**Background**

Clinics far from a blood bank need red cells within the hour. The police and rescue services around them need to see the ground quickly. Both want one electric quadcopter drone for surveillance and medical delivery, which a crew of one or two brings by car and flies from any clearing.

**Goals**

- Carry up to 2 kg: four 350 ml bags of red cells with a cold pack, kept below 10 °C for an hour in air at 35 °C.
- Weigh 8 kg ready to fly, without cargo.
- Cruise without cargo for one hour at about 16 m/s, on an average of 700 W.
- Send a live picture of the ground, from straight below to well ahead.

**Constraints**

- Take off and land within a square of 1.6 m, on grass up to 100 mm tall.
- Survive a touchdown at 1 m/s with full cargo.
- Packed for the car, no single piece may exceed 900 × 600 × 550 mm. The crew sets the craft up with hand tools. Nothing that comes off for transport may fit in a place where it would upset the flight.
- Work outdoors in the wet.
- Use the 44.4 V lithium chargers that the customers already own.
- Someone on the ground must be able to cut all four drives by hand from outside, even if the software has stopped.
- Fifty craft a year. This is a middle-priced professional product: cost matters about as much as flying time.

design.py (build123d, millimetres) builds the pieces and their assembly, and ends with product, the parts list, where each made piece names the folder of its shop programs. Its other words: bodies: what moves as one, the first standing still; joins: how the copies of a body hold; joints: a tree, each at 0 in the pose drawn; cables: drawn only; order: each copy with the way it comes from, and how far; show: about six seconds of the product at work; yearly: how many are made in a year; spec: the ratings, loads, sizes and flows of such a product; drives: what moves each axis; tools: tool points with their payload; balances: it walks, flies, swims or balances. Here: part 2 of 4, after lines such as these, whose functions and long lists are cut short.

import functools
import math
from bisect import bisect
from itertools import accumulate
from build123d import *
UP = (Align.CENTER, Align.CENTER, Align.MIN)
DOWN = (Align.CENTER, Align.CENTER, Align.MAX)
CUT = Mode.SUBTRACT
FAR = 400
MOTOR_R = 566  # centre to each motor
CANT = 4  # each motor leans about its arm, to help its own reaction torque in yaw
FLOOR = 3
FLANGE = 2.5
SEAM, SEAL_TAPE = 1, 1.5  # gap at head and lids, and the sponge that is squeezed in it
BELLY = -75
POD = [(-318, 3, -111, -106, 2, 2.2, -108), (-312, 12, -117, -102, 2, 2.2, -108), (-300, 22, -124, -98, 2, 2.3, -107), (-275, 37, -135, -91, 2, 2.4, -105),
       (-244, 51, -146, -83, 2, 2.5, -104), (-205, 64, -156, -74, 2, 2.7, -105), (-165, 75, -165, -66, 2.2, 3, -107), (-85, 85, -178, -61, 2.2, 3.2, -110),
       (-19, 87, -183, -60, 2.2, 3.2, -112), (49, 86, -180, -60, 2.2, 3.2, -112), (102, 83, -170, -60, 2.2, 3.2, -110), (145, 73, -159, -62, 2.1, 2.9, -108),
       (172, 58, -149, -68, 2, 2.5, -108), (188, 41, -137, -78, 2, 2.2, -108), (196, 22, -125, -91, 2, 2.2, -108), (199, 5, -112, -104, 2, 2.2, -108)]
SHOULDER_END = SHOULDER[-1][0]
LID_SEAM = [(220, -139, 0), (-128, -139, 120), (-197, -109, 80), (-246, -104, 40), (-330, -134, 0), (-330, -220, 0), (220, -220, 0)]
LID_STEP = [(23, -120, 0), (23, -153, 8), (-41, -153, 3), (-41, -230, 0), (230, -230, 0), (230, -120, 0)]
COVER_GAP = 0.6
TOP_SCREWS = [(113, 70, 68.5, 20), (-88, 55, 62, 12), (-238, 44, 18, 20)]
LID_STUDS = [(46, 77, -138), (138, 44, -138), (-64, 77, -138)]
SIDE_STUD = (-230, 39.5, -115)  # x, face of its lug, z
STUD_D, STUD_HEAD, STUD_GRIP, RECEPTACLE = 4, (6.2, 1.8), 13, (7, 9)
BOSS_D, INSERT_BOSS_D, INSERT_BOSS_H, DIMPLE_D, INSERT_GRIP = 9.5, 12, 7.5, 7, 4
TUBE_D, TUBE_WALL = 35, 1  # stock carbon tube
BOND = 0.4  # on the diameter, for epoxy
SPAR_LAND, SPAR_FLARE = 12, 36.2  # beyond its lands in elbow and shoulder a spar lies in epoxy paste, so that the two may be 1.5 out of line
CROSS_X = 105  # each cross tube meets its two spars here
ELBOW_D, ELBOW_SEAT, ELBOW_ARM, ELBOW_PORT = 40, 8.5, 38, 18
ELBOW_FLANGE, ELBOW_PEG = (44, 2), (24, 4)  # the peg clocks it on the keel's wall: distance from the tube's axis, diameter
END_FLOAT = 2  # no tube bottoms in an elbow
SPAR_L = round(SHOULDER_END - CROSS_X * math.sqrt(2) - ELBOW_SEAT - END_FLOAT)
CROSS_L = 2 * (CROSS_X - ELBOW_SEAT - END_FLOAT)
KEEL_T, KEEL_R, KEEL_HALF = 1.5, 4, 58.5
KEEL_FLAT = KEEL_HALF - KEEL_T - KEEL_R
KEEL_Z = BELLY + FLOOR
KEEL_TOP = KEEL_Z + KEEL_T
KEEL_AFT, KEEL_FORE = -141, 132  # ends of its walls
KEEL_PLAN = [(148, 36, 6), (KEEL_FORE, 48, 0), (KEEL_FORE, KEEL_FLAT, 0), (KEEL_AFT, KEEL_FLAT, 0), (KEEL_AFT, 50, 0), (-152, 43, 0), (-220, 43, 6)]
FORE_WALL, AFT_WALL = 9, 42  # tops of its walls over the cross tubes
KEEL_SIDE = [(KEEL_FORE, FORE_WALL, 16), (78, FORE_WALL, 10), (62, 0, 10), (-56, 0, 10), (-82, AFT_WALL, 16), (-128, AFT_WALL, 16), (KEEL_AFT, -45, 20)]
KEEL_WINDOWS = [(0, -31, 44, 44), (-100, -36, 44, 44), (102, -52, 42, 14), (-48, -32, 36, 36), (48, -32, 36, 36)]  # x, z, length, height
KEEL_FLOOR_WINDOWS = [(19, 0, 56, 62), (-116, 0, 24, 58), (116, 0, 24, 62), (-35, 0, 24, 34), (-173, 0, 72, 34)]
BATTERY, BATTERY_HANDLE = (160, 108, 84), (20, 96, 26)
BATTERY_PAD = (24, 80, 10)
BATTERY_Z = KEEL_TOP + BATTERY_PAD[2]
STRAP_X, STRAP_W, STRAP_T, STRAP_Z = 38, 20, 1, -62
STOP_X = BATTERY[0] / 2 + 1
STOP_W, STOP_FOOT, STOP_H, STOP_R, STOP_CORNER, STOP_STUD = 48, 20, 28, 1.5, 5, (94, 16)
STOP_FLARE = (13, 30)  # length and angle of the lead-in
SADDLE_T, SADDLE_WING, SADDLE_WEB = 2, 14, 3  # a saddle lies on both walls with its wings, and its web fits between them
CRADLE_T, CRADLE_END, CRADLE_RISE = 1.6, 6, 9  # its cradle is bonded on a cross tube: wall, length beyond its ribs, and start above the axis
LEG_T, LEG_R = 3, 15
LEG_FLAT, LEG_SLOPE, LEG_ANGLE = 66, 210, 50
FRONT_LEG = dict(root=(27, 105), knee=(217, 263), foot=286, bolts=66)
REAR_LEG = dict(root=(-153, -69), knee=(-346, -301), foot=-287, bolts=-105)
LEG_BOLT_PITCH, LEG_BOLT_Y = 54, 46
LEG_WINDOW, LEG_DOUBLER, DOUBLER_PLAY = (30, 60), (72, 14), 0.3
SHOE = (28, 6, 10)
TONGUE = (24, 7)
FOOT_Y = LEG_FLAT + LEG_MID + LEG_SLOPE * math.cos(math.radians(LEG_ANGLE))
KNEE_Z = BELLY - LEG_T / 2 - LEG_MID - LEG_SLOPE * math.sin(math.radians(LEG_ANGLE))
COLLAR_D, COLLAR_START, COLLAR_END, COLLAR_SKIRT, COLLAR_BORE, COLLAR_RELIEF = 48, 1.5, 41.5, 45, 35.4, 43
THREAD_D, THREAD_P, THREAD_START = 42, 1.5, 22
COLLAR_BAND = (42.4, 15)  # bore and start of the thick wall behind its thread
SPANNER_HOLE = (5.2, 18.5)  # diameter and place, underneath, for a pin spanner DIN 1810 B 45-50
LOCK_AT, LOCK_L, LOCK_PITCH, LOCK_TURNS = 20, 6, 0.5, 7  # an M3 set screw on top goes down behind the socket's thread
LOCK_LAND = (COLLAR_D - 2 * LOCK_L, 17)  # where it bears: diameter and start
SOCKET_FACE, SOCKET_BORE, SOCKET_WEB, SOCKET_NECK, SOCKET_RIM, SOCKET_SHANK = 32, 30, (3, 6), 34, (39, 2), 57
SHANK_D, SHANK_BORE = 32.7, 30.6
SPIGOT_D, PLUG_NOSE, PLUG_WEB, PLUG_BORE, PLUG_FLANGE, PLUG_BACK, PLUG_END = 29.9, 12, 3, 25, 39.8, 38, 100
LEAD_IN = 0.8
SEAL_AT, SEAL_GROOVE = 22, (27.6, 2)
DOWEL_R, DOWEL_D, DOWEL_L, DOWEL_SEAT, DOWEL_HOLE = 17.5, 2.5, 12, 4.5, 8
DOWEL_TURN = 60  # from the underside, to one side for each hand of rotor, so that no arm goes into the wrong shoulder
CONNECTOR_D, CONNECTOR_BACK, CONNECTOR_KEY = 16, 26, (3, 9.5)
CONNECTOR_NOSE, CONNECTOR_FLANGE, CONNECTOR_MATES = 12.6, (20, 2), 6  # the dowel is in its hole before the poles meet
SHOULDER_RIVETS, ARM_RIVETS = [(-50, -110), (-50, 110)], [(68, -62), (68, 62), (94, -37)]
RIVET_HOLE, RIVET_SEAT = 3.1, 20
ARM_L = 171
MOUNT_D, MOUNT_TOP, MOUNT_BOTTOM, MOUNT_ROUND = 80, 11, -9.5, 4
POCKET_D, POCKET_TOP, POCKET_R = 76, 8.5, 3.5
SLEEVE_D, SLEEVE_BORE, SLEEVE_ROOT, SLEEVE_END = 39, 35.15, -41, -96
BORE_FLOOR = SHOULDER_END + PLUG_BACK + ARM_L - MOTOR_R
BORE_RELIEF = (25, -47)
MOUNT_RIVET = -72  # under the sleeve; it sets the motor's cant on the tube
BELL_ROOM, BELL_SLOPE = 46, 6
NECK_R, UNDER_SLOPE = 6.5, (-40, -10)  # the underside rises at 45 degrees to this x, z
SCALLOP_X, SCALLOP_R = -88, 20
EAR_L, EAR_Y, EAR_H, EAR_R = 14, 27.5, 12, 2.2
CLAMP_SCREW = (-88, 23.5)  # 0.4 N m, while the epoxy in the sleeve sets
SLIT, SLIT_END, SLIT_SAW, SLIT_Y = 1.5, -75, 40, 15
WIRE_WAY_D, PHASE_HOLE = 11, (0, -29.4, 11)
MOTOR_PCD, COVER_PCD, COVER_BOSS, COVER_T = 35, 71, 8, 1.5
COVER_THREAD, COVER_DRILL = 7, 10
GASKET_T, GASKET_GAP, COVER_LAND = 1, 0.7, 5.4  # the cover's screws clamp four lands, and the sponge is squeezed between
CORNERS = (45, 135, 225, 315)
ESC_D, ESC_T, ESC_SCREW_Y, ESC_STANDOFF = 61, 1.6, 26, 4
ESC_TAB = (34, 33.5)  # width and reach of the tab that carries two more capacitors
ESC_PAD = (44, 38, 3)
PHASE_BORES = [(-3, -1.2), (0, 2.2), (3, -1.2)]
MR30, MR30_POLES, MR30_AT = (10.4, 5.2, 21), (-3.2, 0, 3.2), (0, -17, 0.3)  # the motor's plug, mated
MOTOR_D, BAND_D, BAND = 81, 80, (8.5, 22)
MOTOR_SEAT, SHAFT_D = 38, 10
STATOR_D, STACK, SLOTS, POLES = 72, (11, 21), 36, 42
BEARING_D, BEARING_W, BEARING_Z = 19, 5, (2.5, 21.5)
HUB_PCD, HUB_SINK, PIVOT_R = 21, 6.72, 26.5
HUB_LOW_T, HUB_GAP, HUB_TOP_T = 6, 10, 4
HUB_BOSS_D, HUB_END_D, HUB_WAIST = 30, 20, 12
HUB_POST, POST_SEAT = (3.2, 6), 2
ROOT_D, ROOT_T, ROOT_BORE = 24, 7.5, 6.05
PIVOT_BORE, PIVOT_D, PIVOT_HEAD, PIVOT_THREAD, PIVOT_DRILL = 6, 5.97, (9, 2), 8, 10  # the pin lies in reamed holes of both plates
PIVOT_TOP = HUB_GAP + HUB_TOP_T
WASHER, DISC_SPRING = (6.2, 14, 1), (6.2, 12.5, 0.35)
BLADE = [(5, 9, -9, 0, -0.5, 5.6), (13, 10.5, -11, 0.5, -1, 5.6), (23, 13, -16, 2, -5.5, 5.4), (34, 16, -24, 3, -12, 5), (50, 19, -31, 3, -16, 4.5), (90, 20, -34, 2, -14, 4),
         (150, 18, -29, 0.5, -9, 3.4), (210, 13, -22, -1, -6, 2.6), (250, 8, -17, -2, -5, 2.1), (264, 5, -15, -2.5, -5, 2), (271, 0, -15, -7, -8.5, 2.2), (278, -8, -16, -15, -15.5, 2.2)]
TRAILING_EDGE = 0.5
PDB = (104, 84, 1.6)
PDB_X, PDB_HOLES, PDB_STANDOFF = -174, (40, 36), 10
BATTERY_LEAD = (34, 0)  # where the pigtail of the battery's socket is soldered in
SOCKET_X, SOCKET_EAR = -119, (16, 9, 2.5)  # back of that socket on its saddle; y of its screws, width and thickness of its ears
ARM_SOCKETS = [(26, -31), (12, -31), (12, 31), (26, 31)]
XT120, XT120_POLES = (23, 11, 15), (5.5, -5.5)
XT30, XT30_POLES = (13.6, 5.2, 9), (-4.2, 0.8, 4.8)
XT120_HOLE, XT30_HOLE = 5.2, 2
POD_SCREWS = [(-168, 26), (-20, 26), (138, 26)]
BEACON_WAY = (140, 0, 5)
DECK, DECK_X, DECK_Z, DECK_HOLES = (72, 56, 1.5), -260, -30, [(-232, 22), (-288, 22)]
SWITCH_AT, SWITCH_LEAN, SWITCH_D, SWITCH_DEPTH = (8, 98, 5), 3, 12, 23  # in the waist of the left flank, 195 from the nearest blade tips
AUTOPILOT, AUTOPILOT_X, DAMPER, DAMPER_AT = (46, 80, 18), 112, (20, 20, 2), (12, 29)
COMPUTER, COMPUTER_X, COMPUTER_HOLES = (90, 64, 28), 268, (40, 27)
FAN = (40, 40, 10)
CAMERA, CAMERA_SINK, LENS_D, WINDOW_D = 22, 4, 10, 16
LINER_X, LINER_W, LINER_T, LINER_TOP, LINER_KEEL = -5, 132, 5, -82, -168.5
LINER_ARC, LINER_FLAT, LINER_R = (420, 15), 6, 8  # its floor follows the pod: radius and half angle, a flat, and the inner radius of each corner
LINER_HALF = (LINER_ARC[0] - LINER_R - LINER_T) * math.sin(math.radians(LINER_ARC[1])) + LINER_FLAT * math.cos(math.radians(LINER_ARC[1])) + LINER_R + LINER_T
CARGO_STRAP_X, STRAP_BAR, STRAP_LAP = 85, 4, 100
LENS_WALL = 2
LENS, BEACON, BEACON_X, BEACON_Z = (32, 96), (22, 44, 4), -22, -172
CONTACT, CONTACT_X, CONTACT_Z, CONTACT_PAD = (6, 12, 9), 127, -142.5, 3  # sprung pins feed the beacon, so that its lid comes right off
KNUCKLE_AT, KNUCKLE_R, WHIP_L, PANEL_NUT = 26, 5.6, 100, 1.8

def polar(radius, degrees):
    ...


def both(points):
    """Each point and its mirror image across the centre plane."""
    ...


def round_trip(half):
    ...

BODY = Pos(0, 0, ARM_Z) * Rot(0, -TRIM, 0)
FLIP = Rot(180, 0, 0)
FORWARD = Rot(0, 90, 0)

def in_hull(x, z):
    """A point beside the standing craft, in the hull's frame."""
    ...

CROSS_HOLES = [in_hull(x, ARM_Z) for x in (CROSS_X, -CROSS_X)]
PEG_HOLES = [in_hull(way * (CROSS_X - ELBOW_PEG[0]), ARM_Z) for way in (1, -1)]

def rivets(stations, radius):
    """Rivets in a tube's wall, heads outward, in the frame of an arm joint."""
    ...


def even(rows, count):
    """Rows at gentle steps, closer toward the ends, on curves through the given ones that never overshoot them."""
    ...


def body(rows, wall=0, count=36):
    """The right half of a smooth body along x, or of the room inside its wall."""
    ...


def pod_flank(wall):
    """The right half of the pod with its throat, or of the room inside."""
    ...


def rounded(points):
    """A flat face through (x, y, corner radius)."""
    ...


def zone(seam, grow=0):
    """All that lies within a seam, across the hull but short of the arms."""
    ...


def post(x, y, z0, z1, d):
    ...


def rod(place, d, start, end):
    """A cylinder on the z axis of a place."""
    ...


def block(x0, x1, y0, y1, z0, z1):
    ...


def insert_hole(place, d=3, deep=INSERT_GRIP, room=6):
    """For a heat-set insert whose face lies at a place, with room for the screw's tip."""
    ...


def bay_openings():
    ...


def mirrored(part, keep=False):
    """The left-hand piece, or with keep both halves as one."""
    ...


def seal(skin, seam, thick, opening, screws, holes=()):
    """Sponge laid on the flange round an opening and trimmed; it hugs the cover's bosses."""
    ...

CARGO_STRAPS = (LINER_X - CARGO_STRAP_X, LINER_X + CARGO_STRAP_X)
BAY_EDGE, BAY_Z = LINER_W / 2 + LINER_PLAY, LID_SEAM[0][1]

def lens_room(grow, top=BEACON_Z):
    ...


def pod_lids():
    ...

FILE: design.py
def make_front_lid():
    with BuildPart() as lid:
        add(pod_lids())
        add(zone(LID_STEP), mode=Mode.INTERSECT)
        mirror(about=Plane.XZ)
    return lid.part


def make_rear_lid():
    with BuildPart() as lid:
        add(pod_lids())
        add(zone(LID_STEP, COVER_GAP), mode=CUT)
        mirror(about=Plane.XZ)
    return lid.part


def make_lid_seal():
    with BuildSketch() as opening:
        add(bay_openings())
        with Locations(*both([(SIDE_STUD[0], SIDE_STUD[1] - 6)])):
            Rectangle(13, 13)
        with Locations(*((at, 0) for at in CARGO_STRAPS)):
            Rectangle(STRAP_W + 4, 2 * (BAY_EDGE + STRAP_BAR + 3 * STRAP_T))
        with Locations((CONTACT_X, 0)):
            Rectangle(3 * CONTACT[0], 5 * CONTACT[1])
    return seal(pod_flank, LID_SEAM, SEAL_TAPE, opening.sketch, LID_STUDS)


def make_beacon_lens():
    """A shell that follows the pod's keel; the lamp hangs in it."""
    with BuildPart() as lens:
        add(body(POD, 0, 28))
        add(lens_room(0), mode=Mode.INTERSECT)
        with BuildPart(mode=CUT):
            add(body(POD, LENS_WALL, 28))
            add(lens_room(-LENS_WALL, 0), mode=Mode.INTERSECT)
        mirror(about=Plane.XZ)
        add(block(BEACON_X, BEACON_X + LENS[0], -1.2, 1.2, BEACON_Z - BEACON[2], 0), mode=CUT)  # for its lead
    return lens.part


def panel(length, width, thick, corner=0):
    with BuildPart() as part:
        with BuildSketch():
            RectangleRounded(length, width, corner) if corner else Rectangle(length, width)
        extrude(amount=thick)
    return part.part


def liner_outline(grow=0, top=LINER_TOP - LINER_T):
    """The cargo box from the side, without its cover, about its middle."""
    (radius, angle), corner = LINER_ARC, LINER_R + LINER_T
    with BuildSketch() as outline:
        with BuildLine():
            floor = CenterArc((0, LINER_KEEL + radius), radius + grow, -90 - angle, 2 * angle)
            flat = PolarLine(floor @ 1, LINER_FLAT, angle)
            bend = JernArc(flat @ 1, flat % 1, corner + grow, 90 - angle)
            end = Line(bend @ 1, (LINER_HALF + grow, top))
            mirror([flat, bend, end], about=Plane.YZ)
            Line((-LINER_HALF - grow, top), (LINER_HALF + grow, top))
        make_face()
    return outline.sketch


def make_liner_floor():
    """One strip, formed hot into the floor and both ends."""
    with BuildPart() as floor:
        with BuildSketch(Plane.XZ):
            add(liner_outline())
            add(liner_outline(-LINER_T, 0), mode=CUT)
        extrude(amount=LINER_W / 2 - LINER_T, both=True)
    return floor.part


def make_liner_side():
    with BuildPart() as side:
        extrude(liner_outline(), amount=LINER_T, dir=(0, 0, 1))
    return side.part


def make_liner_cover():
    return panel(2 * LINER_HALF, LINER_W, LINER_T, 6)


def strap_half(side, layer):
    """At the front. It stays hitched round a bar of the pod by its slotted head, and lies so many layers under the liner."""
    half, top, under = LINER_W / 2, BAY_Z + FLANGE, layer * STRAP_T
    across = lambda y0, y1: sorted((side * y0, side * y1))
    with BuildPart() as strap:
        extrude(Plane.XZ * liner_outline(under + STRAP_T, top + STRAP_T), amount=half + STRAP_T, both=True)
        extrude(Plane.XZ * liner_outline(under, 0), amount=half, both=True, mode=CUT)
        add(block(0, FAR, *across(-FAR, -STRAP_LAP / 2), -FAR, 0), mode=CUT)
        for y0, y1, grow, mode in ((half, BAY_EDGE + STRAP_BAR + STRAP_T, STRAP_T, Mode.ADD), (half + STRAP_T, BAY_EDGE + STRAP_BAR, 0, CUT)):
            add(block(0, LINER_HALF, *across(y0, y1), BAY_Z - grow, top + grow), mode=mode)
        add(block(CARGO_STRAP_X - STRAP_W / 2, CARGO_STRAP_X + STRAP_W / 2, -FAR, FAR, -FAR, 0), mode=Mode.INTERSECT)
    return strap.part


def make_cargo_strap_tongue():
    """Hangs from the left, and is laid on the liner with its hooks down."""
    return strap_half(1, 0)


def make_cargo_strap():
    """Hangs from the right; it is pulled tight from below, and pressed onto the tongue."""
    return strap_half(-1, 1)


def make_lid_stud():
    """Locked: its arrow head lies across the receptacle's slot."""
    wide, high = STUD_HEAD
    with BuildPart() as stud:
        add(turned((0, -5), (1.6, -5), (1.6, -2.8), (STUD_D, -2.8), (STUD_D, STUD_GRIP), (wide, STUD_GRIP), (wide, STUD_GRIP + high / 3), (0.55 * wide, STUD_GRIP + high), (0, STUD_GRIP + high)))
        with BuildSketch(Plane.XZ):
            Polygon((-1.8, -4.5), (-1.8, -6), (0, -7.5), (1.8, -6), (1.8, -4.5), align=None)
        extrude(amount=0.8, both=True)
        add(block(-wide, wide, -0.5, 0.5, STUD_GRIP + high / 2, STUD_GRIP + high), mode=CUT)
    return stud.part


def make_stud_receptacle():
    outside, long = RECEPTACLE
    with BuildPart() as receptacle:
        add(turned((0, -3), (STUD_D + 0.4, -3), (STUD_D + 1.2, 0), (outside, 0), (outside, -long), (5, -long), (5, -4.5), (0, -4.5)))
        add(block(-1, 1, -2, 2, -5, -2), mode=CUT)
    return receptacle.part


def make_beacon_contact():
    """Stands on its two sprung pins, pressed in by 1 of their 2."""
    with BuildPart() as contact:
        add(panel(*CONTACT, 0.5).moved(Pos(0, 0, 1.5)))
        add([post(0, y, 0, 1.5, 1.8) for y in (-3, 3)])
    return contact.part


# ================================================================ keel and spars
def leg_bolts(*legs):
    return both([(leg["bolts"] + way * LEG_BOLT_PITCH / 2, LEG_BOLT_Y) for leg in legs for way in (-1, 1)])


def keel_holes():
    """x, y, diameter: for clinch nuts, standoffs and studs, and the beacon's lead."""
    return [*((x, y, 6.4) for x, y in leg_bolts(FRONT_LEG, REAR_LEG)), *both([(x, y, 4.2) for x, y in POD_SCREWS]),
            *both([(PDB_X + way * PDB_HOLES[0], PDB_HOLES[1], 4.2) for way in (-1, 1)]), *both([(way * STOP_STUD[0], STOP_STUD[1], 3) for way in (-1, 1)]), BEACON_WAY]


def keel_floor():
    with BuildSketch() as floor:
        add(rounded(round_trip(KEEL_PLAN)))
        for x, y, length, width in KEEL_FLOOR_WINDOWS:
            with Locations((x, y)):
                RectangleRounded(length, width, 8, mode=CUT)
        for x, y, d in keel_holes():
            with Locations((x, y)):
                Circle(d / 2, mode=CUT)
    return floor.sketch


def keel_wall():
    """Drawn in the hull's x and z."""
    with BuildSketch() as wall:
        add(rounded([(KEEL_AFT, KEEL_TOP + KEEL_R, 0), (KEEL_FORE, KEEL_TOP + KEEL_R, 0), *KEEL_SIDE]))
        with Locations(*CROSS_HOLES):
            Circle((TUBE_D + BOND) / 2, mode=CUT)
        with Locations(*PEG_HOLES):
            Circle((ELBOW_PEG[1] + BOND) / 2, mode=CUT)
        for x, z, length, height in KEEL_WINDOWS:
            with Locations((x, z)):
                RectangleRounded(length, height, 6, mode=CUT)
        with Locations((-STRAP_X, STRAP_Z), (STRAP_X, STRAP_Z)):
            SlotOverall(STRAP_W + 5, 3, mode=CUT)
    return wall.sketch


def make_keel():
    with BuildPart() as keel:
        with BuildSketch(Plane.XZ.offset(KEEL_HALF - KEEL_T)):
            add(keel_wall())
        extrude(amount=KEEL_T)
        with BuildSketch(Plane.XZ.offset(KEEL_FLAT)):
            with Locations((KEEL_AFT, KEEL_Z)):
                Rectangle(KEEL_FORE - KEEL_AFT, KEEL_T, align=(Align.MIN, Align.MIN))
        revolve(axis=Axis((0, -KEEL_FLAT, KEEL_TOP + KEEL_R), (-1, 0, 0)), revolution_arc=90)
        mirror(about=Plane.XZ)
        with BuildSketch(Plane.XY.offset(KEEL_Z)):
            add(keel_floor())
        extrude(amount=KEEL_T)
    return keel.part


def make_leg_doubler():
    """Bonded under the keel; it fills the hull's floor, and spreads the pull of two leg bolts along the keel's wall."""
    with BuildPart() as doubler:
        with BuildSketch():
            SlotOverall(*LEG_DOUBLER)
            with GridLocations(LEG_BOLT_PITCH, 1, 2, 1):
                Circle(2.75, mode=CUT)
        extrude(amount=FLOOR)
    return doubler.part


STOP_HOLES = both([(STOP_STUD[0] - STOP_X, STOP_STUD[1])])


def make_battery_stop():
    """Faces the battery at x = 0; its foot and studs lie outside the pack, and its flared top leads the pack in."""
    (flare, angle), t = STOP_FLARE, KEEL_T
    tip = Vector(0, STOP_H) + Vector(*polar(flare, 90 - angle))
    back = tip + Vector(*polar(t, -angle))
    with BuildPart() as stop:
        with BuildSketch(Plane.XZ):
            add(rounded([(0, 0, STOP_R + t), (STOP_FOOT, 0, 0), (STOP_FOOT, t, 0), (t, t, STOP_R), (t, STOP_H - t * math.tan(math.radians(angle / 2)), STOP_R),
                         (back.X, back.Y, 0), (tip.X, tip.Y, 0), (0, STOP_H, STOP_R + t)]))
        extrude(amount=STOP_W / 2, both=True)
        fillet(stop.edges().filter_by(lambda e: abs(e.length - t) < 0.01).group_by(Axis.Z)[-1], STOP_CORNER)
        add([post(x, y, 0, t, 3.4) for x, y in STOP_HOLES], mode=CUT)
    return stop.part


def make_battery_pad():
    return panel(*BATTERY_PAD, 1)


def tube(length, holes=()):
    """Bought in cut lengths. Rivet holes are drilled at assembly, through all that is bonded there."""
    with BuildPart() as part:
        with BuildSketch():
            Circle(TUBE_D / 2)
            Circle(TUBE_D / 2 - TUBE_WALL, mode=CUT)
        extrude(amount=length)
        for place in holes:
            add(rod(place, RIVET_HOLE, -3, 1), mode=CUT)
    return part.part


SPAR_RIVETS = [(SPAR_L + along, turn) for along, turn in SHOULDER_RIVETS]
TUBE_RIVETS = [(along - PLUG_BACK, turn) for along, turn in (*ARM_RIVETS, (MOTOR_R + MOUNT_RIVET - SHOULDER_END, 0))]


def make_cross_tube():
    return tube(CROSS_L)


def make_spar():
    return tube(SPAR_L, rivets(SPAR_RIVETS, TUBE_D / 2))


def make_arm_tube():
    return tube(ARM_L, rivets(TUBE_RIVETS, TUBE_D / 2))


def make_spar_elbow():
    """The cross tube leaves along y, the spar at 135 degrees to it; its flange is bonded to the keel's wall."""
    cross, arm = Rot(-90, 0, 0), Rot(0, 0, -45) * FORWARD
    mitre = Plane((0, 0, 0), z_dir=(*polar(1, 112.5), 0))
    wall, (reach, peg_d) = CROSS_X - KEEL_HALF, ELBOW_PEG
    with BuildPart() as elbow:
        with BuildSketch(Plane.XZ.offset(-wall)):
            Circle(ELBOW_FLANGE[0] / 2)
            with Locations((-reach / 2, 0)):
                SlotCenterToCenter(reach, 3 * peg_d)
        extrude(amount=ELBOW_FLANGE[1])
        add(turned((0, wall), (peg_d, wall), (peg_d, wall + KEEL_T), (peg_d - 1, wall + KEEL_T + 0.5), (0, wall + KEEL_T + 0.5)).moved(Pos(-reach, 0, 0) * cross))
        for d, mode in ((ELBOW_D, Mode.ADD), (TUBE_D - 2 * TUBE_WALL, CUT)):
            add([rod(cross, d, -20, wall).split(mitre, Keep.TOP), rod(arm, d, -20, ELBOW_ARM).split(mitre, Keep.BOTTOM)], mode=mode)
        for way, mouth, end in ((cross, TUBE_D + BOND, wall), (arm, SPAR_FLARE, ELBOW_ARM)):
            bore = [(TUBE_D + BOND, ELBOW_SEAT), (TUBE_D + BOND, ELBOW_SEAT + END_FLOAT + SPAR_LAND), (mouth, end - 0.7), (mouth + 1.4, end)]
            add(turned((0, ELBOW_SEAT), *bore, (0, end)).moved(way), mode=CUT)
        add(rod(Pos(0, -1.5, 0) * FORWARD, ELBOW_PORT, -30, 0), mode=CUT)  # the arm's wires leave here
    return elbow.part


def saddle(cross, level, start, end, half, rib_y):
    """A table over a cross tube, in the hull's frame. A web and two ribs stand it on its cradle, and its wings set it level on the keel's walls."""
    (x, z), cradle = cross, TUBE_D + BOND + 2 * CRADLE_T
    axis, wing = Pos(x, 0, z) * Rot(90, 0, 0), min(x, end - SADDLE_WING / 2)
    reach, inside = math.sqrt(cradle ** 2 / 4 - CRADLE_RISE ** 2), KEEL_HALF - KEEL_T - BOND
    with BuildPart() as part:
        add(rod(axis, cradle, 0, rib_y + CRADLE_END).split(Plane.XY.offset(z + CRADLE_RISE), Keep.TOP))
        with BuildSketch(Plane.XZ.offset(rib_y)):
            Polygon((x - reach + 1, z + CRADLE_RISE), (x + reach - 1, z + CRADLE_RISE), (end, level), (start, level), align=None)
        extrude(amount=SADDLE_T / 2, both=True)
        with BuildSketch(Plane.YZ.offset(wing)):
            Polygon((0, level), (-inside, level), (-inside, level - SADDLE_WEB), (-rib_y - CRADLE_END, z + TUBE_D / 2 + 1), (-rib_y - CRADLE_END, z), (0, z), align=None)
        extrude(amount=SADDLE_WEB / 2, both=True)
        add(block(wing - SADDLE_WING / 2, wing + SADDLE_WING / 2, -KEEL_HALF, 0, level, level + SADDLE_T))
        add(rod(axis, TUBE_D + BOND, 0, FAR), mode=CUT)
        mirror(about=Plane.XZ)
        with BuildSketch(Plane.XY.offset(level)):
            with Locations(((start + end) / 2, 0)):
                Rectangle(end - start, 2 * half)
        extrude(amount=SADDLE_T)
    return part.part


def make_autopilot_saddle():
    """Puts the gyroscopes on the frame that carries the arms; on it and their pads they ring above 200 Hz, and the blades pass at 140 at most."""
    long, wide, _ = AUTOPILOT
    return saddle(CROSS_HOLES[0], FORE_WALL, AUTOPILOT_X - long / 2, AUTOPILOT_X + long / 2, wide / 2, DAMPER_AT[1])


SOCKET_SEATS = [Pos(SOCKET_X + XT120[2] / 2, y, AFT_WALL + SADDLE_T) for _, y in both([(0, SOCKET_EAR[0])])]


def make_socket_saddle():
    """Takes the push and pull of the battery's plug."""
    with BuildPart() as part:
        add(saddle(CROSS_HOLES[1], AFT_WALL, SOCKET_X, SOCKET_X + XT120[2], SOCKET_EAR[0] + CRADLE_END, SOCKET_EAR[0]))
        add([rod(seat, BOSS_D, -INSERT_BOSS_H, 0) for seat in SOCKET_SEATS])
        add([insert_hole(seat) for seat in SOCKET_SEATS], mode=CUT)
    return part.part


# ================================================================ legs
def upright(leg):
    """Outline of a leg below its knee, in the hull's x and z: x, z, corner radius."""
    foot = [(-SHOE[0] / 2, SHOE[2], 0), (-TONGUE[0] / 2, SHOE[2], 0), (-TONGUE[0] / 2, SHOE[2] - TONGUE[1], 1)]
    foot += [(-x, z, r) for x, z, r in reversed(foot)]
    return [(leg["knee"][0], KNEE_Z, 0), *((*in_hull(leg["foot"] + x, z), r) for x, z, r in foot), (leg["knee"][1], KNEE_Z, 0)]


def leg_saddle(leg):
    """The flat middle of a bow, which is bolted under the hull."""
    root0, root1 = leg["root"]
    with BuildSketch() as saddle:
        with Locations(((root0 + root1) / 2, 0)):
            Rectangle(root1 - root0, 2 * LEG_FLAT)
            RectangleRounded(*LEG_WINDOW, 12, mode=CUT)
        with Locations(*leg_bolts(leg)):
            Circle(2.75, mode=CUT)
    return saddle.sketch


def leg_bow(leg):
    (root0, root1), (knee0, knee1) = leg["root"], leg["knee"]
    hip = Axis((0, LEG_FLAT, BELLY - LEG_T - LEG_R), (-1, 0, 0))
    down, out = (0, *polar(1, -LEG_ANGLE)), (0, *polar(1, 90 - LEG_ANGLE))
    slope = Plane(hip.position + Vector(out) * LEG_R, (1, 0, 0), out)
    knee = Axis(hip.position + Vector(down) * LEG_SLOPE, (1, 0, 0))
    with BuildPart() as bow:
        with BuildSketch(Plane.XZ.offset(-LEG_FLAT)):
            with Locations(((root0 + root1) / 2, BELLY - LEG_T / 2)):
                Rectangle(root1 - root0, LEG_T)
        revolve(axis=hip, revolution_arc=LEG_ANGLE)
        with BuildSketch(slope):
            Polygon((root0, 0), (root1, 0), (knee1, LEG_SLOPE), (knee0, LEG_SLOPE), align=None)
        extrude(amount=LEG_T)
        with BuildSketch(Plane.XY.offset(KNEE_Z)):
            with Locations(((knee0 + knee1) / 2, FOOT_Y)):
                Rectangle(knee1 - knee0, LEG_T)
        revolve(axis=knee, revolution_arc=90 - LEG_ANGLE)
        with BuildSketch(Plane.XZ.offset(-FOOT_Y)):
            add(rounded(upright(leg)))
        extrude(amount=LEG_T / 2, both=True)
        mirror(about=Plane.XZ)
        with BuildSketch(Plane.XY.offset(BELLY)):
            add(leg_saddle(leg))
        extrude(amount=-LEG_T)
    return bow.part


def make_front_leg_bow():
    return leg_bow(FRONT_LEG)


def make_rear_leg_bow():
    return leg_bow(REAR_LEG)


def make_foot_pad():
    """A length of rubber channel, its corners trimmed."""
    with BuildPart() as pad:
        Box(*SHOE, align=UP)
        fillet(pad.edges().filter_by(Axis.Y).group_by(Axis.Z)[0], 4)
        with Locations((0, 0, SHOE[2])):
            Box(SHOE[0], LEG_T, TONGUE[1], align=DOWN, mode=CUT)
    return pad.part


# ================================================================ arm joint
def turned(*outline):
    """A ring or pin about z, through (diameter, z)."""
    with BuildPart() as part:
        with BuildSketch(Plane.XZ):
            Polygon(*((d / 2, z) for d, z in outline), align=None)
        revolve(axis=Axis.Z)
    return part.part


def drilled(d, deep):
    """A hole from z = 0 down, with the drill's point."""
    return turned((0, 0.01), (d, 0.01), (d, -deep), (0, -deep - 0.3 * d))


def dowel_at(hand):
    return Rot(0, 0, hand * DOWEL_TURN) * Pos(DOWEL_R, 0, SOCKET_FACE)


def plug_rivets(hand):
    """Turned by the motor's cant, which the tube hands on to the mount."""
    return [(along, turn + hand * CANT) for along, turn in ARM_RIVETS]


def connector_key(start, end, less=0):
    wide, reach = CONNECTOR_KEY
    return block(0, reach - less, less - wide / 2, wide / 2 - less, start, end)


def arm_socket(hand):
    """M42 x 1.5 outside."""
    with BuildPart() as socket:
        add(turned((SHANK_BORE, -SOCKET_SHANK), (SHANK_D - 0.8, -SOCKET_SHANK), (SHANK_D, 1 - SOCKET_SHANK), (SHANK_D, 0), (SOCKET_RIM[0], 0), SOCKET_RIM, (SOCKET_NECK, SOCKET_RIM[1]),
                   (SOCKET_NECK, LOCK_LAND[1]), LOCK_LAND, (LOCK_LAND[0], THREAD_START), (THREAD_D, THREAD_START), (THREAD_D, SOCKET_FACE - 1), (THREAD_D - 2, SOCKET_FACE),
                   (SOCKET_BORE + 1, SOCKET_FACE), (SOCKET_BORE, SOCKET_FACE - 1.2),
                   (SOCKET_BORE, SOCKET_WEB[1]), (CONNECTOR_D, SOCKET_WEB[1]), (CONNECTOR_D, SOCKET_WEB[0]), (SHANK_BORE, SOCKET_WEB[0])))
        add([drilled(DOWEL_D + 0.1, DOWEL_HOLE).moved(dowel_at(hand)), connector_key(*SOCKET_WEB)], mode=CUT)
        add([rod(place, RIVET_HOLE, -3, 1) for place in rivets(SHOULDER_RIVETS, SHANK_D / 2)], mode=CUT)
    return socket.part


def make_arm_socket_anticlockwise():
    return arm_socket(1)


def make_arm_socket_clockwise():
    return arm_socket(-1)


def arm_plug(hand):
    with BuildPart() as plug:
        add(turned((CONNECTOR_D, PLUG_NOSE), (SPIGOT_D - 2 * LEAD_IN, PLUG_NOSE), (SPIGOT_D, PLUG_NOSE + LEAD_IN), (SPIGOT_D, SEAL_AT), (SEAL_GROOVE[0], SEAL_AT), (SEAL_GROOVE[0], SEAL_AT + SEAL_GROOVE[1]),
                   (SPIGOT_D, SEAL_AT + SEAL_GROOVE[1]), (SPIGOT_D, SOCKET_FACE), (PLUG_FLANGE, SOCKET_FACE), (PLUG_FLANGE, PLUG_BACK - LEAD_IN), (PLUG_FLANGE - 2 * LEAD_IN, PLUG_BACK),
                   (SHANK_D, PLUG_BACK), (SHANK_D, PLUG_END - 1), (SHANK_D - 0.8, PLUG_END), (SHANK_BORE, PLUG_END), (SHANK_BORE, PLUG_BACK), (PLUG_BORE, PLUG_BACK), (PLUG_BORE, PLUG_NOSE + PLUG_WEB), (CONNECTOR_D, PLUG_NOSE + PLUG_WEB)))
        add([drilled(DOWEL_D + 0.05, DOWEL_SEAT).moved(dowel_at(hand) * FLIP), connector_key(PLUG_NOSE, PLUG_NOSE + PLUG_WEB)], mode=CUT)
        add([rod(place, RIVET_HOLE, -3, 1) for place in rivets(plug_rivets(hand), SHANK_D / 2)], mode=CUT)
    return plug.part


def make_arm_plug_anticlockwise():
    return arm_plug(1)


def make_arm_plug_clockwise():
    return arm_plug(-1)


SPANNER_SEAT, LOCK_SEAT = rivets([(SPANNER_HOLE[1], 0), (LOCK_AT, 180)], COLLAR_D / 2)


def make_arm_collar():
    """M42 x 1.5 inside, greased. 
    Its lock screw lies flush only when the collar is home, and then stands behind the socket's thread."""
    bore, start = COLLAR_BAND
    with BuildPart() as collar:
        add(turned((COLLAR_SKIRT, COLLAR_START), (COLLAR_D - 1.2, COLLAR_START), (COLLAR_D, COLLAR_START + 0.6), (COLLAR_D, COLLAR_END - 1.5), (COLLAR_D - 3, COLLAR_END), (COLLAR_BORE, COLLAR_END),
                   (COLLAR_BORE, PLUG_BACK), (COLLAR_RELIEF, PLUG_BACK), (COLLAR_RELIEF, SOCKET_FACE), (THREAD_D, SOCKET_FACE), (THREAD_D, THREAD_START),
                   (bore, THREAD_START - (bore - THREAD_D) / 2), COLLAR_BAND, (COLLAR_SKIRT, start - (COLLAR_SKIRT - bore) / 2)))
        add([rod(SPANNER_SEAT, SPANNER_HOLE[0], -LOCK_L, 1), rod(LOCK_SEAT, 3, -LOCK_L, 1)], mode=CUT)
    return collar.part


def make_connector_socket():
    """Its key lies in the socket's keyway; the mouth leaves the plug 0.3 of play all round."""
    (flange, thick), seat = CONNECTOR_FLANGE, SOCKET_WEB[1]
    face, bore = seat + thick, CONNECTOR_NOSE + 0.6
    floor = face - CONNECTOR_MATES - 1
    with BuildPart() as socket:
        add([post(0, 0, -10, seat, CONNECTOR_D - 0.1), post(0, 0, seat, face, flange), connector_key(*SOCKET_WEB, 0.05)])
        add([post(0, 0, floor, face, bore), connector_key(floor, face, 0.4) & post(0, 0, floor, face, bore + 1.8)], mode=CUT)
    return socket.part


def make_connector_plug():
    (flange, thick), nose = CONNECTOR_FLANGE, CONNECTOR_NOSE
    tip = SOCKET_WEB[1] + thick - CONNECTOR_MATES
    with BuildPart() as plug:
        add(turned((0, tip), (nose - 1.6, tip), (nose, tip + 0.8), (nose, PLUG_NOSE - thick), (flange, PLUG_NOSE - thick), (flange, PLUG_NOSE), (CONNECTOR_D - 0.1, PLUG_NOSE),
                   (CONNECTOR_D - 0.1, CONNECTOR_BACK), (0, CONNECTOR_BACK)))
        add([connector_key(PLUG_NOSE, PLUG_NOSE + PLUG_WEB, 0.05), connector_key(tip + 0.8, PLUG_NOSE, 0.7) & post(0, 0, tip, PLUG_NOSE, nose + 1.8)])
    return plug.part


def make_plug_dowel():
    return turned((0, 0), (DOWEL_D - 0.5, 0), (DOWEL_D, 0.25), (DOWEL_D, DOWEL_L - 0.25), (DOWEL_D - 0.5, DOWEL_L), (0, DOWEL_L))


# ================================================================ motor mount
def mount_plan():
    """The housing and its neck, from above."""
    with BuildSketch() as plan:
        Circle(MOUNT_D / 2)
        with Locations((SLEEVE_END, 0)):
            Rectangle(-SLEEVE_END, SLEEVE_D, align=(Align.MIN, Align.CENTER))
        fillet([v for v in plan.vertices() if SLEEVE_END < v.X < 0 and abs(v.Y) > 1], NECK_R)
    return plan.sketch


def sleeve_section():
    """The sleeve with its two ears, across the arm."""
    with BuildSketch() as ring:
        Circle(SLEEVE_D / 2)
        Rectangle(2 * EAR_Y, EAR_H)
        fillet([v for v in ring.vertices() if abs(v.X) < SLEEVE_D / 2 and abs(v.Y) > 1], EAR_R)
    return ring.sketch

def mount_pocket():
    with BuildSketch() as pocket:
        Circle(POCKET_D / 2)
        with PolarLocations(COVER_PCD / 2, 4, CORNERS[0]):
            Circle(COVER_BOSS / 2, mode=CUT)
        fillet([v for v in pocket.vertices() if min(abs(v.X), abs(v.Y)) > 10 and math.hypot(v.X, v.Y) < POCKET_D / 2 + 0.01], POCKET_R)
    return pocket.sketch


def make_motor_mount():
    shoulder_z = MOUNT_TOP - MOUNT_ROUND
    with BuildPart() as neck:
        with BuildSketch(Plane.XY.offset(MOUNT_BOTTOM)):
            add(mount_plan())
        extrude(amount=shoulder_z - MOUNT_BOTTOM)
        split(bisect_by=Plane.YZ.offset(SLEEVE_ROOT), keep=Keep.TOP)
    with BuildPart() as mount:
        with BuildSketch(Plane.YZ.offset(SLEEVE_END)):
            add(sleeve_section())
        extrude(amount=EAR_L)
        add(rod(FORWARD, SLEEVE_D, SLEEVE_END, SLEEVE_ROOT))
        top = SLEEVE_D / 2
        add(turned((0, shoulder_z), (2 * BELL_ROOM, shoulder_z), (2 * BELL_ROOM, top - BELL_SLOPE), (2 * (BELL_ROOM + BELL_SLOPE + 1), top + 1), (0, top + 1)), mode=CUT)
        with BuildSketch(Plane.XZ):  # the underside slopes up to the cover
            with Locations(UNDER_SLOPE):
                Polygon((0, 0), (-top, -top), (0, -top), align=None)
        extrude(amount=top, both=True, mode=CUT)
        add(neck.part)
        with BuildPart():
            with Locations((0, 0, MOUNT_TOP)):
                crown = Cylinder(MOUNT_D / 2, MOUNT_ROUND + 1, align=DOWN)
            fillet(crown.edges().group_by(Axis.Z)[-1], MOUNT_ROUND)
        add([rod(FORWARD, d, SLEEVE_END, end) for d, end in ((SLEEVE_BORE, BORE_FLOOR), BORE_RELIEF, (WIRE_WAY_D, 0))], mode=CUT)
        add(post(MOUNT_RIVET, 0, -SLEEVE_D, 0, RIVET_HOLE), mode=CUT)
        add(Solid.make_cone(SLEEVE_BORE / 2 + 0.5, SLEEVE_BORE / 2 - 0.5, 1, Plane.YZ.offset(SLEEVE_END)), mode=CUT)
        with BuildSketch(Plane.XY.offset(MOUNT_BOTTOM)):
            add(mount_pocket())
        extrude(amount=POCKET_TOP - MOUNT_BOTTOM, mode=CUT)
        with BuildSketch(Plane.XY.offset(MOUNT_BOTTOM)):  # room for the gasket
            Rectangle(-2 * SLEEVE_ROOT, -2 * SLEEVE_ROOT)
            with PolarLocations(COVER_PCD / 2, 4, CORNERS[0]):
                Circle(COVER_LAND / 2, mode=CUT)
        extrude(amount=GASKET_GAP, mode=CUT)
        with BuildSketch():  # the sleeve is cut back between its ears
            with Locations((SCALLOP_X - SCALLOP_R, 0)):
                Circle(SCALLOP_R)
        extrude(amount=top + 1, both=True, mode=CUT)
        with BuildSketch():  # a saw slits it on both sides
            with Locations(*both([(SLIT_END - 25, SLIT_Y + SLIT_SAW / 2)])):
                SlotCenterToCenter(50, SLIT_SAW)
        extrude(amount=SLIT / 2, both=True, mode=CUT)
        for x, y in both([CLAMP_SCREW]):
            add([post(x, y, 0, EAR_H, 3.4), post(x, y, -EAR_H, 0, 3)], mode=CUT)
        with Locations((0, 0, MOUNT_TOP)):
            with PolarLocations(MOTOR_PCD / 2, 4, CORNERS[0]):
                Hole(2.25, 3)
            with Locations(PHASE_HOLE[:2]):
                Hole(PHASE_HOLE[2] / 2, 3)
        for angle in CORNERS:
            add([post(*polar(COVER_PCD / 2, angle), MOUNT_BOTTOM, MOUNT_BOTTOM + COVER_THREAD, 3), drilled(2.5, COVER_DRILL).moved(Pos(*polar(COVER_PCD / 2, angle), MOUNT_BOTTOM) * FLIP)], mode=CUT)
    return mount.part


def make_mount_cover():
    with BuildPart() as cover:
        with BuildSketch():
            Circle(MOUNT_D / 2)
            with PolarLocations(COVER_PCD / 2, 4, CORNERS[0]):
                Circle(1.7, mode=CUT)
            with Locations(*both([(0, ESC_SCREW_Y)])):
                Circle(2.1, mode=CUT)
        extrude(amount=COVER_T)
    return cover.part


def make_mount_gasket():
    with BuildPart() as gasket:
        with BuildSketch():
            Circle(MOUNT_D / 2)
            with BuildSketch(mode=CUT):
                Circle(POCKET_D / 2 - 1)
                with PolarLocations(COVER_PCD / 2, 4, CORNERS[0]):
                    Circle(COVER_BOSS / 2 + 1, mode=CUT)
            with PolarLocations(COVER_PCD / 2, 4, CORNERS[0]):
                Circle(COVER_LAND / 2 + 0.1, mode=CUT)
        extrude(amount=GASKET_T)
    return gasket.part


def controller_outline():
    with BuildSketch() as outline:
        Circle(ESC_D / 2)
        Rectangle(*ESC_TAB, align=(Align.CENTER, Align.MAX))
        fillet([v for v in outline.vertices() if v.Y < -1], 2)
    return outline.sketch


def make_speed_controller():
    with BuildPart() as board:
        with BuildSketch():
            add(controller_outline())
            with Locations(*both([(0, ESC_SCREW_Y)])):
                Circle(1.35, mode=CUT)
        extrude(amount=ESC_T)
    return board.part


def make_phase_bush():
    with BuildPart() as bush:
        add([post(0, 0, POCKET_TOP - MOUNT_TOP, 0, PHASE_HOLE[2]), post(0, 0, 0, 1, PHASE_HOLE[2] + 1.2)])
        with Locations(*PHASE_BORES):
            Hole(1.15)
    return bush.part


def phase_shell(start, end, less=0):
    """The keyed outline of an MR30 connector, along y."""
    wide, high = MR30[0] - 2 * less, MR30[1] - 2 * less
    with BuildPart() as shell:
        add(block(-wide / 2, wide / 2, start, end, -high / 2, high / 2))
        chamfer(shell.edges().filter_by(Axis.Y).group_by(Axis.Z)[0], high / 3)
    return shell.part


def make_phase_socket():
    with BuildPart() as socket:
        add(phase_shell(0, MR30[2] - 7))
        add(phase_shell(7, MR30[2], 0.7), mode=CUT)
    return socket.part


def make_phase_plug():
    with BuildPart() as plug:
        add([phase_shell(7, MR30[2] - 7, 0.72), phase_shell(MR30[2] - 7, MR30[2])])
    return plug.part


def make_thermal_pad():
    return panel(*ESC_PAD, 2)


# ================================================================ motor, a bought unit
def grooved(z0, z1):
    """The outside of a bright rim with its two grooves: diameter, z."""
    step = (z1 - z0) / 5
    return [(MOTOR_D - 2 * (k % 2), z0 + (k + end) * step) for k in range(5) for end in (0, 1)]


def make_motor_base():
    seat, tube_d = BEARING_Z[0] + BEARING_W, 24
    with BuildPart() as base:
        add(turned((BEARING_D, 0), (46, 0), (46, 1.5), *grooved(1.5, 8), (76, 8), (76, 3.5), (44, 3.5), (42, 6), (27, 6), (27, STACK[0]), (tube_d, STACK[0]), (tube_d, BEARING_Z[1] + BEARING_W),
                   (BEARING_D, BEARING_Z[1] + BEARING_W), (BEARING_D, BEARING_Z[1]), (17, BEARING_Z[1]), (17, seat), (BEARING_D, seat)))
        with BuildSketch():  # drain and air openings
            with PolarLocations(30, 6, 30):
                RectangleRounded(13, 22, 4)
            with Locations((0, -39)):
                Rectangle(14, 8)
        extrude(amount=9, mode=CUT)
        add([post(*polar(MOTOR_PCD / 2, angle), 0, 6, 4) for angle in CORNERS], mode=CUT)
    return base.part


def make_motor_lead_boot():
    with BuildPart() as boot:
        with Locations((0, -38, 0.5)):
            Box(14, 5, 7.5, align=UP)
    return boot.part


def stator_teeth():
    with BuildSketch() as lamination:
        Circle(STATOR_D / 2)
        Circle(STATOR_D / 2 - 1.2, mode=CUT)
        with PolarLocations(STATOR_D / 2, SLOTS, 180 / SLOTS):
            Rectangle(4, 1.6, mode=CUT)
        with PolarLocations(30.4, SLOTS):
            Rectangle(9.8, 2.2)
        Circle(26)
    return lamination.sketch


def make_motor_stator():
    with BuildPart() as stator:
        with BuildSketch(Plane.XY.offset(STACK[0])):
            add(stator_teeth())
            Circle(12, mode=CUT)
            with PolarLocations(19, 6):
                RectangleRounded(8, 13, 3, mode=CUT)
        extrude(amount=STACK[1] - STACK[0])
    return stator.part


def make_motor_windings():
    with BuildPart() as coils:
        with PolarLocations(30.4, SLOTS):
            with Locations((0, 0, sum(STACK) / 2)):
                Box(8, 4.3, STACK[1] - STACK[0] + 4.6)
                Box(9, 2.2, STACK[1] - STACK[0], mode=CUT)
        add(turned((50, STACK[0] - 3), (55, STACK[0] - 3), (55, STACK[0] - 1), (50, STACK[0] - 1)))  # the wires from coil to coil
    return coils.part


def make_motor_magnet_ring():
    with BuildPart() as ring:
        add(turned((77, BAND[0]), (BAND_D, BAND[0]), (BAND_D, BAND[1]), (77, BAND[1])))
        with Locations((0, 0, sum(STACK) / 2)):
            with PolarLocations(37.6, POLES):
                Box(2.4, 4.4, STACK[1] - STACK[0])
    return ring.part


def make_motor_bell():
    with BuildPart() as bell:
        add(turned((76, BAND[1]), *grooved(BAND[1], 31), (76, 32.5), (30, 34.5), (28, MOTOR_SEAT), (SHAFT_D, MOTOR_SEAT), (SHAFT_D, 26.7), (12.5, 26.7), (12.5, 28), (28, 28), (32, 32), (76, 30)))
        with BuildSketch(Plane.XY.offset(28)):
            with PolarLocations(27, 6, 30):
                RectangleRounded(15, 17, 5)
        extrude(amount=10, mode=CUT)
        add([post(*polar(HUB_PCD / 2, angle), MOTOR_SEAT - 7, MOTOR_SEAT, 3) for angle in CORNERS], mode=CUT)
    return bell.part


def make_motor_shaft():
    """With its retaining clip; the end above the bell pilots the hub."""
    return turned((0, 0.6), (SHAFT_D, 0.6), (SHAFT_D, 1.4), (12.5, 1.4), (12.5, 2.3), (SHAFT_D - 0.1, 2.3), (SHAFT_D - 0.1, 26.7), (SHAFT_D, 26.7), (SHAFT_D, MOTOR_SEAT), (SHAFT_D - 0.04, MOTOR_SEAT),
                  (SHAFT_D - 0.04, MOTOR_SEAT + 3.5), (SHAFT_D - 1, MOTOR_SEAT + 4), (0, MOTOR_SEAT + 4))


def make_motor_bearing():
    """6800-2RS."""
    face = [(SHAFT_D, 0), (12.8, 0), (12.8, 0.3), (16.6, 0.3), (16.6, 0), (BEARING_D, 0)]
    return turned(*face, *((d, BEARING_W - z) for d, z in reversed(face)))


# ================================================================ propeller
def hub_plan():
    with BuildSketch() as plan:
        Circle(HUB_BOSS_D / 2)
        Rectangle(2 * PIVOT_R, HUB_WAIST)
        with Locations((-PIVOT_R, 0), (PIVOT_R, 0)):
            Circle(HUB_END_D / 2)
    with BuildSketch() as smooth:
        add(plan.sketch)
        offset(amount=HUB_END_D)
        offset(amount=-HUB_END_D)
    return smooth.sketch


def make_hub_base():
    with BuildPart() as plate:
        extrude(hub_plan(), amount=HUB_LOW_T, dir=(0, 0, 1))
        Hole(SHAFT_D / 2)
        add(Solid.make_cone(SHAFT_D / 2 + 0.4, SHAFT_D / 2, 0.4), mode=CUT)
        with Locations((0, 0, HUB_LOW_T)):
            with PolarLocations(HUB_PCD / 2, 4, CORNERS[0]):
                CounterBoreHole(1.6, HUB_POST[1] / 2 + 0.05, POST_SEAT)
        with Locations(*(Pos(x, 0, 0) * FLIP for x in (-PIVOT_R, PIVOT_R))):
            CounterBoreHole(PIVOT_BORE / 2, PIVOT_HEAD[0] / 2 + 0.1, PIVOT_HEAD[1])
    return plate.part


def make_hub_cap():
    with BuildPart() as plate:
        extrude(hub_plan(), amount=HUB_TOP_T, dir=(0, 0, 1))
        Hole(SHAFT_D / 2)
        with Locations((0, 0, HUB_TOP_T)):
            with PolarLocations(HUB_PCD / 2, 4, CORNERS[0]):
                CounterSinkHole(1.6, HUB_SINK / 2, counter_sink_angle=90)
        with Locations((-PIVOT_R, 0), (PIVOT_R, 0)):
            Hole(PIVOT_BORE / 2)
    return plate.part


def make_pivot_pin():
    """Stands in the hub's base, with the base's top at z = 0; tapped M4 for the screw that keeps the cap on."""
    wide, high = PIVOT_HEAD
    with BuildPart() as pin:
        add(turned((0, -HUB_LOW_T), (wide, -HUB_LOW_T), (wide, high - HUB_LOW_T), (PIVOT_D, high - HUB_LOW_T), (PIVOT_D, PIVOT_TOP - 0.3), (PIVOT_D - 0.6, PIVOT_TOP), (0, PIVOT_TOP)))
        add([post(0, 0, PIVOT_TOP - PIVOT_THREAD, PIVOT_TOP, 4), drilled(3.3, PIVOT_DRILL).moved(Pos(0, 0, PIVOT_TOP))], mode=CUT)
    return pin.part


def aerofoil(x, nose_y, tail_y, nose_z, tail_z, thick):
    """A section with a round nose, a full back and a nearly flat face; the root's are even."""
    back = 0.5 + 0.3 * min(max(x - 13, 0) / 30, 1)
    shape = [(0.02, 0.42), (0.12, 0.84), (0.3, 1), (0.55, 0.85), (0.8, 0.5), (1, TRAILING_EDGE / thick)]
    upper, lower = ([Vector(x, nose_y + (tail_y - nose_y) * s, nose_z + (tail_z - nose_z) * s + share * thick * t) for s, t in shape] for share in (back, back - 1))
    steps = [s ** 0.5 for s, _ in shape]
    skin = Edge.make_spline([*upper[::-1], Vector(x, nose_y, nose_z), *lower], parameters=[*(1 - s for s in steps[::-1]), 1, *(1 + s for s in steps)])
    return Wire([skin, Edge.make_line(lower[-1], upper[-1])])


BLADE_SPAN, WINGLET = even(BLADE[:-2], 22), BLADE[-3:]


@functools.cache
def make_blade_anticlockwise():
    """A bought carbon blade with a solid root; the bush in its eye is left out."""
    with BuildPart() as blade:
        Cylinder(ROOT_D / 2, ROOT_T)
        add(Solid.make_loft([aerofoil(*row) for row in BLADE_SPAN]))
        add(Solid.make_loft([aerofoil(*row) for row in WINGLET], ruled=True))
        Hole(ROOT_BORE / 2)
    return blade.part


def make_blade_clockwise():
    return mirrored(make_blade_anticlockwise())


# ================================================================ electrics
def make_distribution_board():
    with BuildPart() as board:
        with BuildSketch():
            RectangleRounded(*PDB[:2], 3)
            with GridLocations(2 * PDB_HOLES[0], 2 * PDB_HOLES[1], 2, 2):
                Circle(1.6, mode=CUT)
            for sockets, poles, hole in (([BATTERY_LEAD], XT120_POLES, XT120_HOLE), (ARM_SOCKETS, XT30_POLES[:2], XT30_HOLE)):
                with Locations(*((x, y + pole) for x, y in sockets for pole in poles)):
                    Circle(hole / 2, mode=CUT)
        extrude(amount=PDB[2])
    return board.part


def make_radio_deck():
    with BuildPart() as deck:
        with BuildSketch():
            with Locations((DECK_X, 0)):
                RectangleRounded(*DECK[:2], 6)
            with Locations(*both(DECK_HOLES)):
                Circle(1.7, mode=CUT)
        extrude(amount=DECK[2])
    return deck.part


def case(length, width, height, corner=3, tapped=(), face=0):
    """A bought unit in its housing, with M3 holes in its bottom (face 0) or top (face 1)."""
    with BuildPart() as unit:
        add(panel(length, width, height, corner))
        chamfer(unit.edges().group_by(Axis.Z)[face - 1], 1)
        for x, y in tapped:
            add(post(x, y, face * (height - 6), face * (height - 6) + 6, 3), mode=CUT)
    return unit.part


def square(x, y):
    return both([(-x, y), (x, y)])


def make_mission_computer():
    with BuildPart() as unit:
        add(case(*COMPUTER, tapped=square(*COMPUTER_HOLES)))
        with Locations((0, 0, COMPUTER[2])):
            with GridLocations(1, 6, 1, 9):
                Box(COMPUTER[0], 4, 11, align=DOWN, mode=CUT)  # cooling fins
    return unit.part


def make_computer_fan():
    """Blows down through the fins, and stirs the head's air against its skin."""
    with BuildPart() as fan:
        add(panel(*FAN, 4))
        Hole(FAN[0] / 2 - 1.3)
        Cylinder(FAN[0] / 4, FAN[2], align=UP)
        with PolarLocations(0.37 * FAN[0], 7):
            with Locations(Pos(0, 0, FAN[2] / 2) * Rot(50, 0, 0)):
                Box(FAN[0] / 4, 1, FAN[2])
    return fan.part


def make_camera():
    """Looks along z, through a window at z = 0."""
    with BuildPart() as camera:
        add(case(CAMERA, CAMERA, CAMERA).moved(Pos(0, 0, -CAMERA_SINK - CAMERA)))
        add(post(0, 0, -CAMERA_SINK, -2, LENS_D))
    return camera.part


def keyed(length, width, start, end):
    """The body of a keyed two-pole power connector, along z."""
    with BuildPart() as part:
        with BuildSketch(Plane.XY.offset(start)):
            Rectangle(width, length)
        extrude(amount=end - start)
        chamfer(part.edges().filter_by(Axis.Z).group_by(Axis.Y)[-1], width / 4)
    return part.part


def power_socket(length, width, high, ears=()):
    with BuildPart() as socket:
        add([keyed(length, width, 0, high), *ears])
        add(keyed(length - 1.8, width - 1.8, 3, high), mode=CUT)
    return socket.part


def make_battery_socket():
    """It lies on its side, on two ears."""
    (_, width, high), (y, wide, thick) = XT120, SOCKET_EAR
    with BuildPart() as ears:
        with BuildSketch(Plane.YZ.offset(width / 2)):
            with Locations((0, high / 2)):
                SlotCenterToCenter(2 * y, wide)
                with GridLocations(2 * y, 1, 2, 1):
                    Circle(1.7, mode=CUT)
        extrude(amount=-thick)
    return power_socket(*XT120, [ears.part])


def power_plug(length, width, high):
    with BuildPart() as plug:
        add(keyed(length - 1.9, width - 1.9, 3, high))
        add(keyed(length, width, high, 1.6 * high))
    return plug.part


def make_battery_handle():
    """A loop of webbing on the pack's top, with room for four fingers."""
    wide, span, high = BATTERY_HANDLE
    with BuildPart() as handle:
        with BuildSketch(Plane.YZ):
            for less, mode in ((0, Mode.ADD), (STRAP_T, CUT)):
                add(rounded([(less - span / 2, less, 0), (span / 2 - less, less, 0), (span / 2 - less, high - less, 15 - less), (less - span / 2, high - less, 15 - less)]), mode=mode)
        extrude(amount=wide / 2, both=True)
    return handle.part


def make_battery_strap():
    top, side = BATTERY_Z + BATTERY[2], BATTERY[1] / 2
    inner = [(KEEL_HALF, STRAP_Z + STRAP_T / 2), (KEEL_HALF, 0), (side, top)]
    outer = [(KEEL_HALF + STRAP_T, STRAP_Z - STRAP_T / 2), (KEEL_HALF + STRAP_T, 0), (side + STRAP_T, top + STRAP_T)]
    with BuildPart() as strap:
        with BuildSketch(Plane.YZ):
            for half, mode in ((outer, Mode.ADD), (inner, CUT)):
                Polygon(*half, *((-y, z) for y, z in reversed(half)), align=None, mode=mode)
        extrude(amount=STRAP_W / 2, both=True)
    return strap.part


def whip(base_d, base_l, bend, rod_d, rod_l, start):
    with BuildPart() as aerial:
        add(post(0, 0, start, base_l, base_d))
        with Locations((0, 0, base_l)):
            Sphere(base_d / 2 + 0.1)
        with Locations(Pos(0, 0, base_l) * Rot(0, bend, 0)):
            tip = Cone(rod_d / 2 + 0.3, rod_d / 2, rod_l, align=UP, mode=Mode.PRIVATE)
        add(tip.fillet(rod_d / 3, tip.edges().filter_by(GeomType.CIRCLE).sort_by(SortBy.RADIUS)[:1]))
    return aerial.part


def make_aerial():
    """Screws onto an SMA bulkhead jack, 1/4-36."""
    with BuildPart() as aerial:
        add(post(0, 0, PANEL_NUT, KNUCKLE_AT, 9.5))
        with Locations((0, 0, KNUCKLE_AT)):
            Sphere(KNUCKLE_R)
        add(post(0, 0, 0, 9, 6.35), mode=CUT)
    return aerial.part


def make_aerial_whip():
    with BuildPart() as whip_rod:
        Cone(3.8, 3.5, WHIP_L, align=UP)
        fillet(whip_rod.edges().sort_by(Axis.Z)[-1], 2.3)
        Sphere(KNUCKLE_R, mode=CUT)
    return whip_rod.part


def make_aerial_jack():
    return turned((0, 8), (6.35, 8), (6.35, -FLANGE), (9, -FLANGE), (9, -FLANGE - 2), (4.5, -FLANGE - 2), (4.5, -11), (0, -11))


def make_main_switch():
    """M12 x 0.75 barrel."""
    return turned((0, 1.8), (9, 1.8), (9, 1.5), (12.4, 1.5), (14, 0.7), (14, 0), (SWITCH_D, 0), (SWITCH_D, -12), (10, -12), (10, -18), (6, -18), (6, -SWITCH_DEPTH), (0, -SWITCH_DEPTH))


def panel_nut(d, across):
    with BuildPart() as nut:
        add(hexagon(across, 0, PANEL_NUT))
        Hole(d / 2)
    return nut.part


def make_cable_bush():
    return turned((2.2, 1.2), (8, 1.2), (8, 0), (BEACON_WAY[2], 0), (BEACON_WAY[2], -4), (2.2, -4))


# ================================================================ standard parts
def hexagon(across, z0, z1):
    return Solid.extrude(Face(Wire.make_polygon([(*polar(across / math.sqrt(3), 60 * k), z0) for k in range(6)])), (0, 0, z1 - z0))


def screw(d, length, head, key):
    """head: its outline from the shank upward, as (diameter, z)."""
    with BuildPart() as part:
        add(turned((0, -length), (0.78 * d, -length), (d, 0.12 * d - length), *head, (0, head[-1][1])))
        add(hexagon(key, head[-1][1] - 0.4 * d, head[-1][1]), mode=CUT)
    return part.part


def button_screw(d, length):
    wide, high, key = {2.5: (4.7, 1.4, 1.5), 3: (5.7, 1.65, 2), 4: (7.6, 2.2, 2.5), 5: (9.5, 2.75, 3)}[d]
    return screw(d, length, [(d, 0), (wide, 0), (wide, 0.15 * high), (0.9 * wide, 0.45 * high), (0.72 * wide, 0.78 * high), (0.48 * wide, high)], key)


def cap_screw(d, length):
    wide, key = {3: (5.5, 2.5), 4: (7, 3)}[d]
    return screw(d, length, [(d, 0), (wide, 0), (wide, 0.9 * d), (wide - 0.2 * d, d)], key)


def make_collar_lock_screw():
    """Its socket end lies at z = 0."""
    with BuildPart() as part:
        add(turned((0, -LOCK_L), (2, -LOCK_L), (3, 0.5 - LOCK_L), (3, -0.3), (2.4, 0), (0, 0)))
        add(hexagon(1.5, -2, 0), mode=CUT)
    return part.part


def make_hub_screw():
    return screw(3, 25, [(3, (3 - HUB_SINK) / 2), (HUB_SINK, 0)], 2)


def ring(bore, outside, z0, z1):
    return turned((bore, z0), (outside, z0), (outside, z1), (bore, z1))


def make_pivot_spring():
    """0.8 high when free; the hub's cap presses it to 0.5, where it gives 145 N and the blade drags with about 0.12 N m."""
    bore, outside, thick = DISC_SPRING
    high = HUB_GAP - ROOT_T - 2 * WASHER[2]
    return turned((outside, 0), (outside, thick), (bore, high), (bore, high - thick))


def clinch_nut(d, shank, outside, high):
    return turned((d, -0.9), (shank, -0.9), (shank, 0), (outside, 0), (outside, high), (d, high))


def make_lock_nut():
    with BuildPart() as nut:
        add([hexagon(5.5, 0, 2.4), post(0, 0, 2.4, 4, 5.2)])
        Hole(1.5)
    return nut.part


def blind_rivet(grip):
    return turned((0, 0.8), (2, 0.8), (2, 1.3), (4, 1.1), (6.3, 0.45), (6.3, 0), (3, 0), (3, -grip), (4.3, -grip - 1.2), (3.2, -grip - 3), (0, -grip - 3.6))


def o_ring(bore, cord):
    with BuildPart() as part:
        Torus((bore + cord) / 2, cord / 2)
    return part.part


# ================================================================ where each copy stands
def on_hull(*places):
    return [BODY * place for place in places]


def on_each(frames, *places):
    return [frame * place for frame in frames for place in places]


def circle_of(pcd, z):
    return [Pos(*polar(pcd / 2, angle), z) for angle in CORNERS]


def hatch_screws(length):
    return [Pos(x, y, z + long - INSERT_GRIP) for x, y, z, long in both(TOP_SCREWS) if long == length]
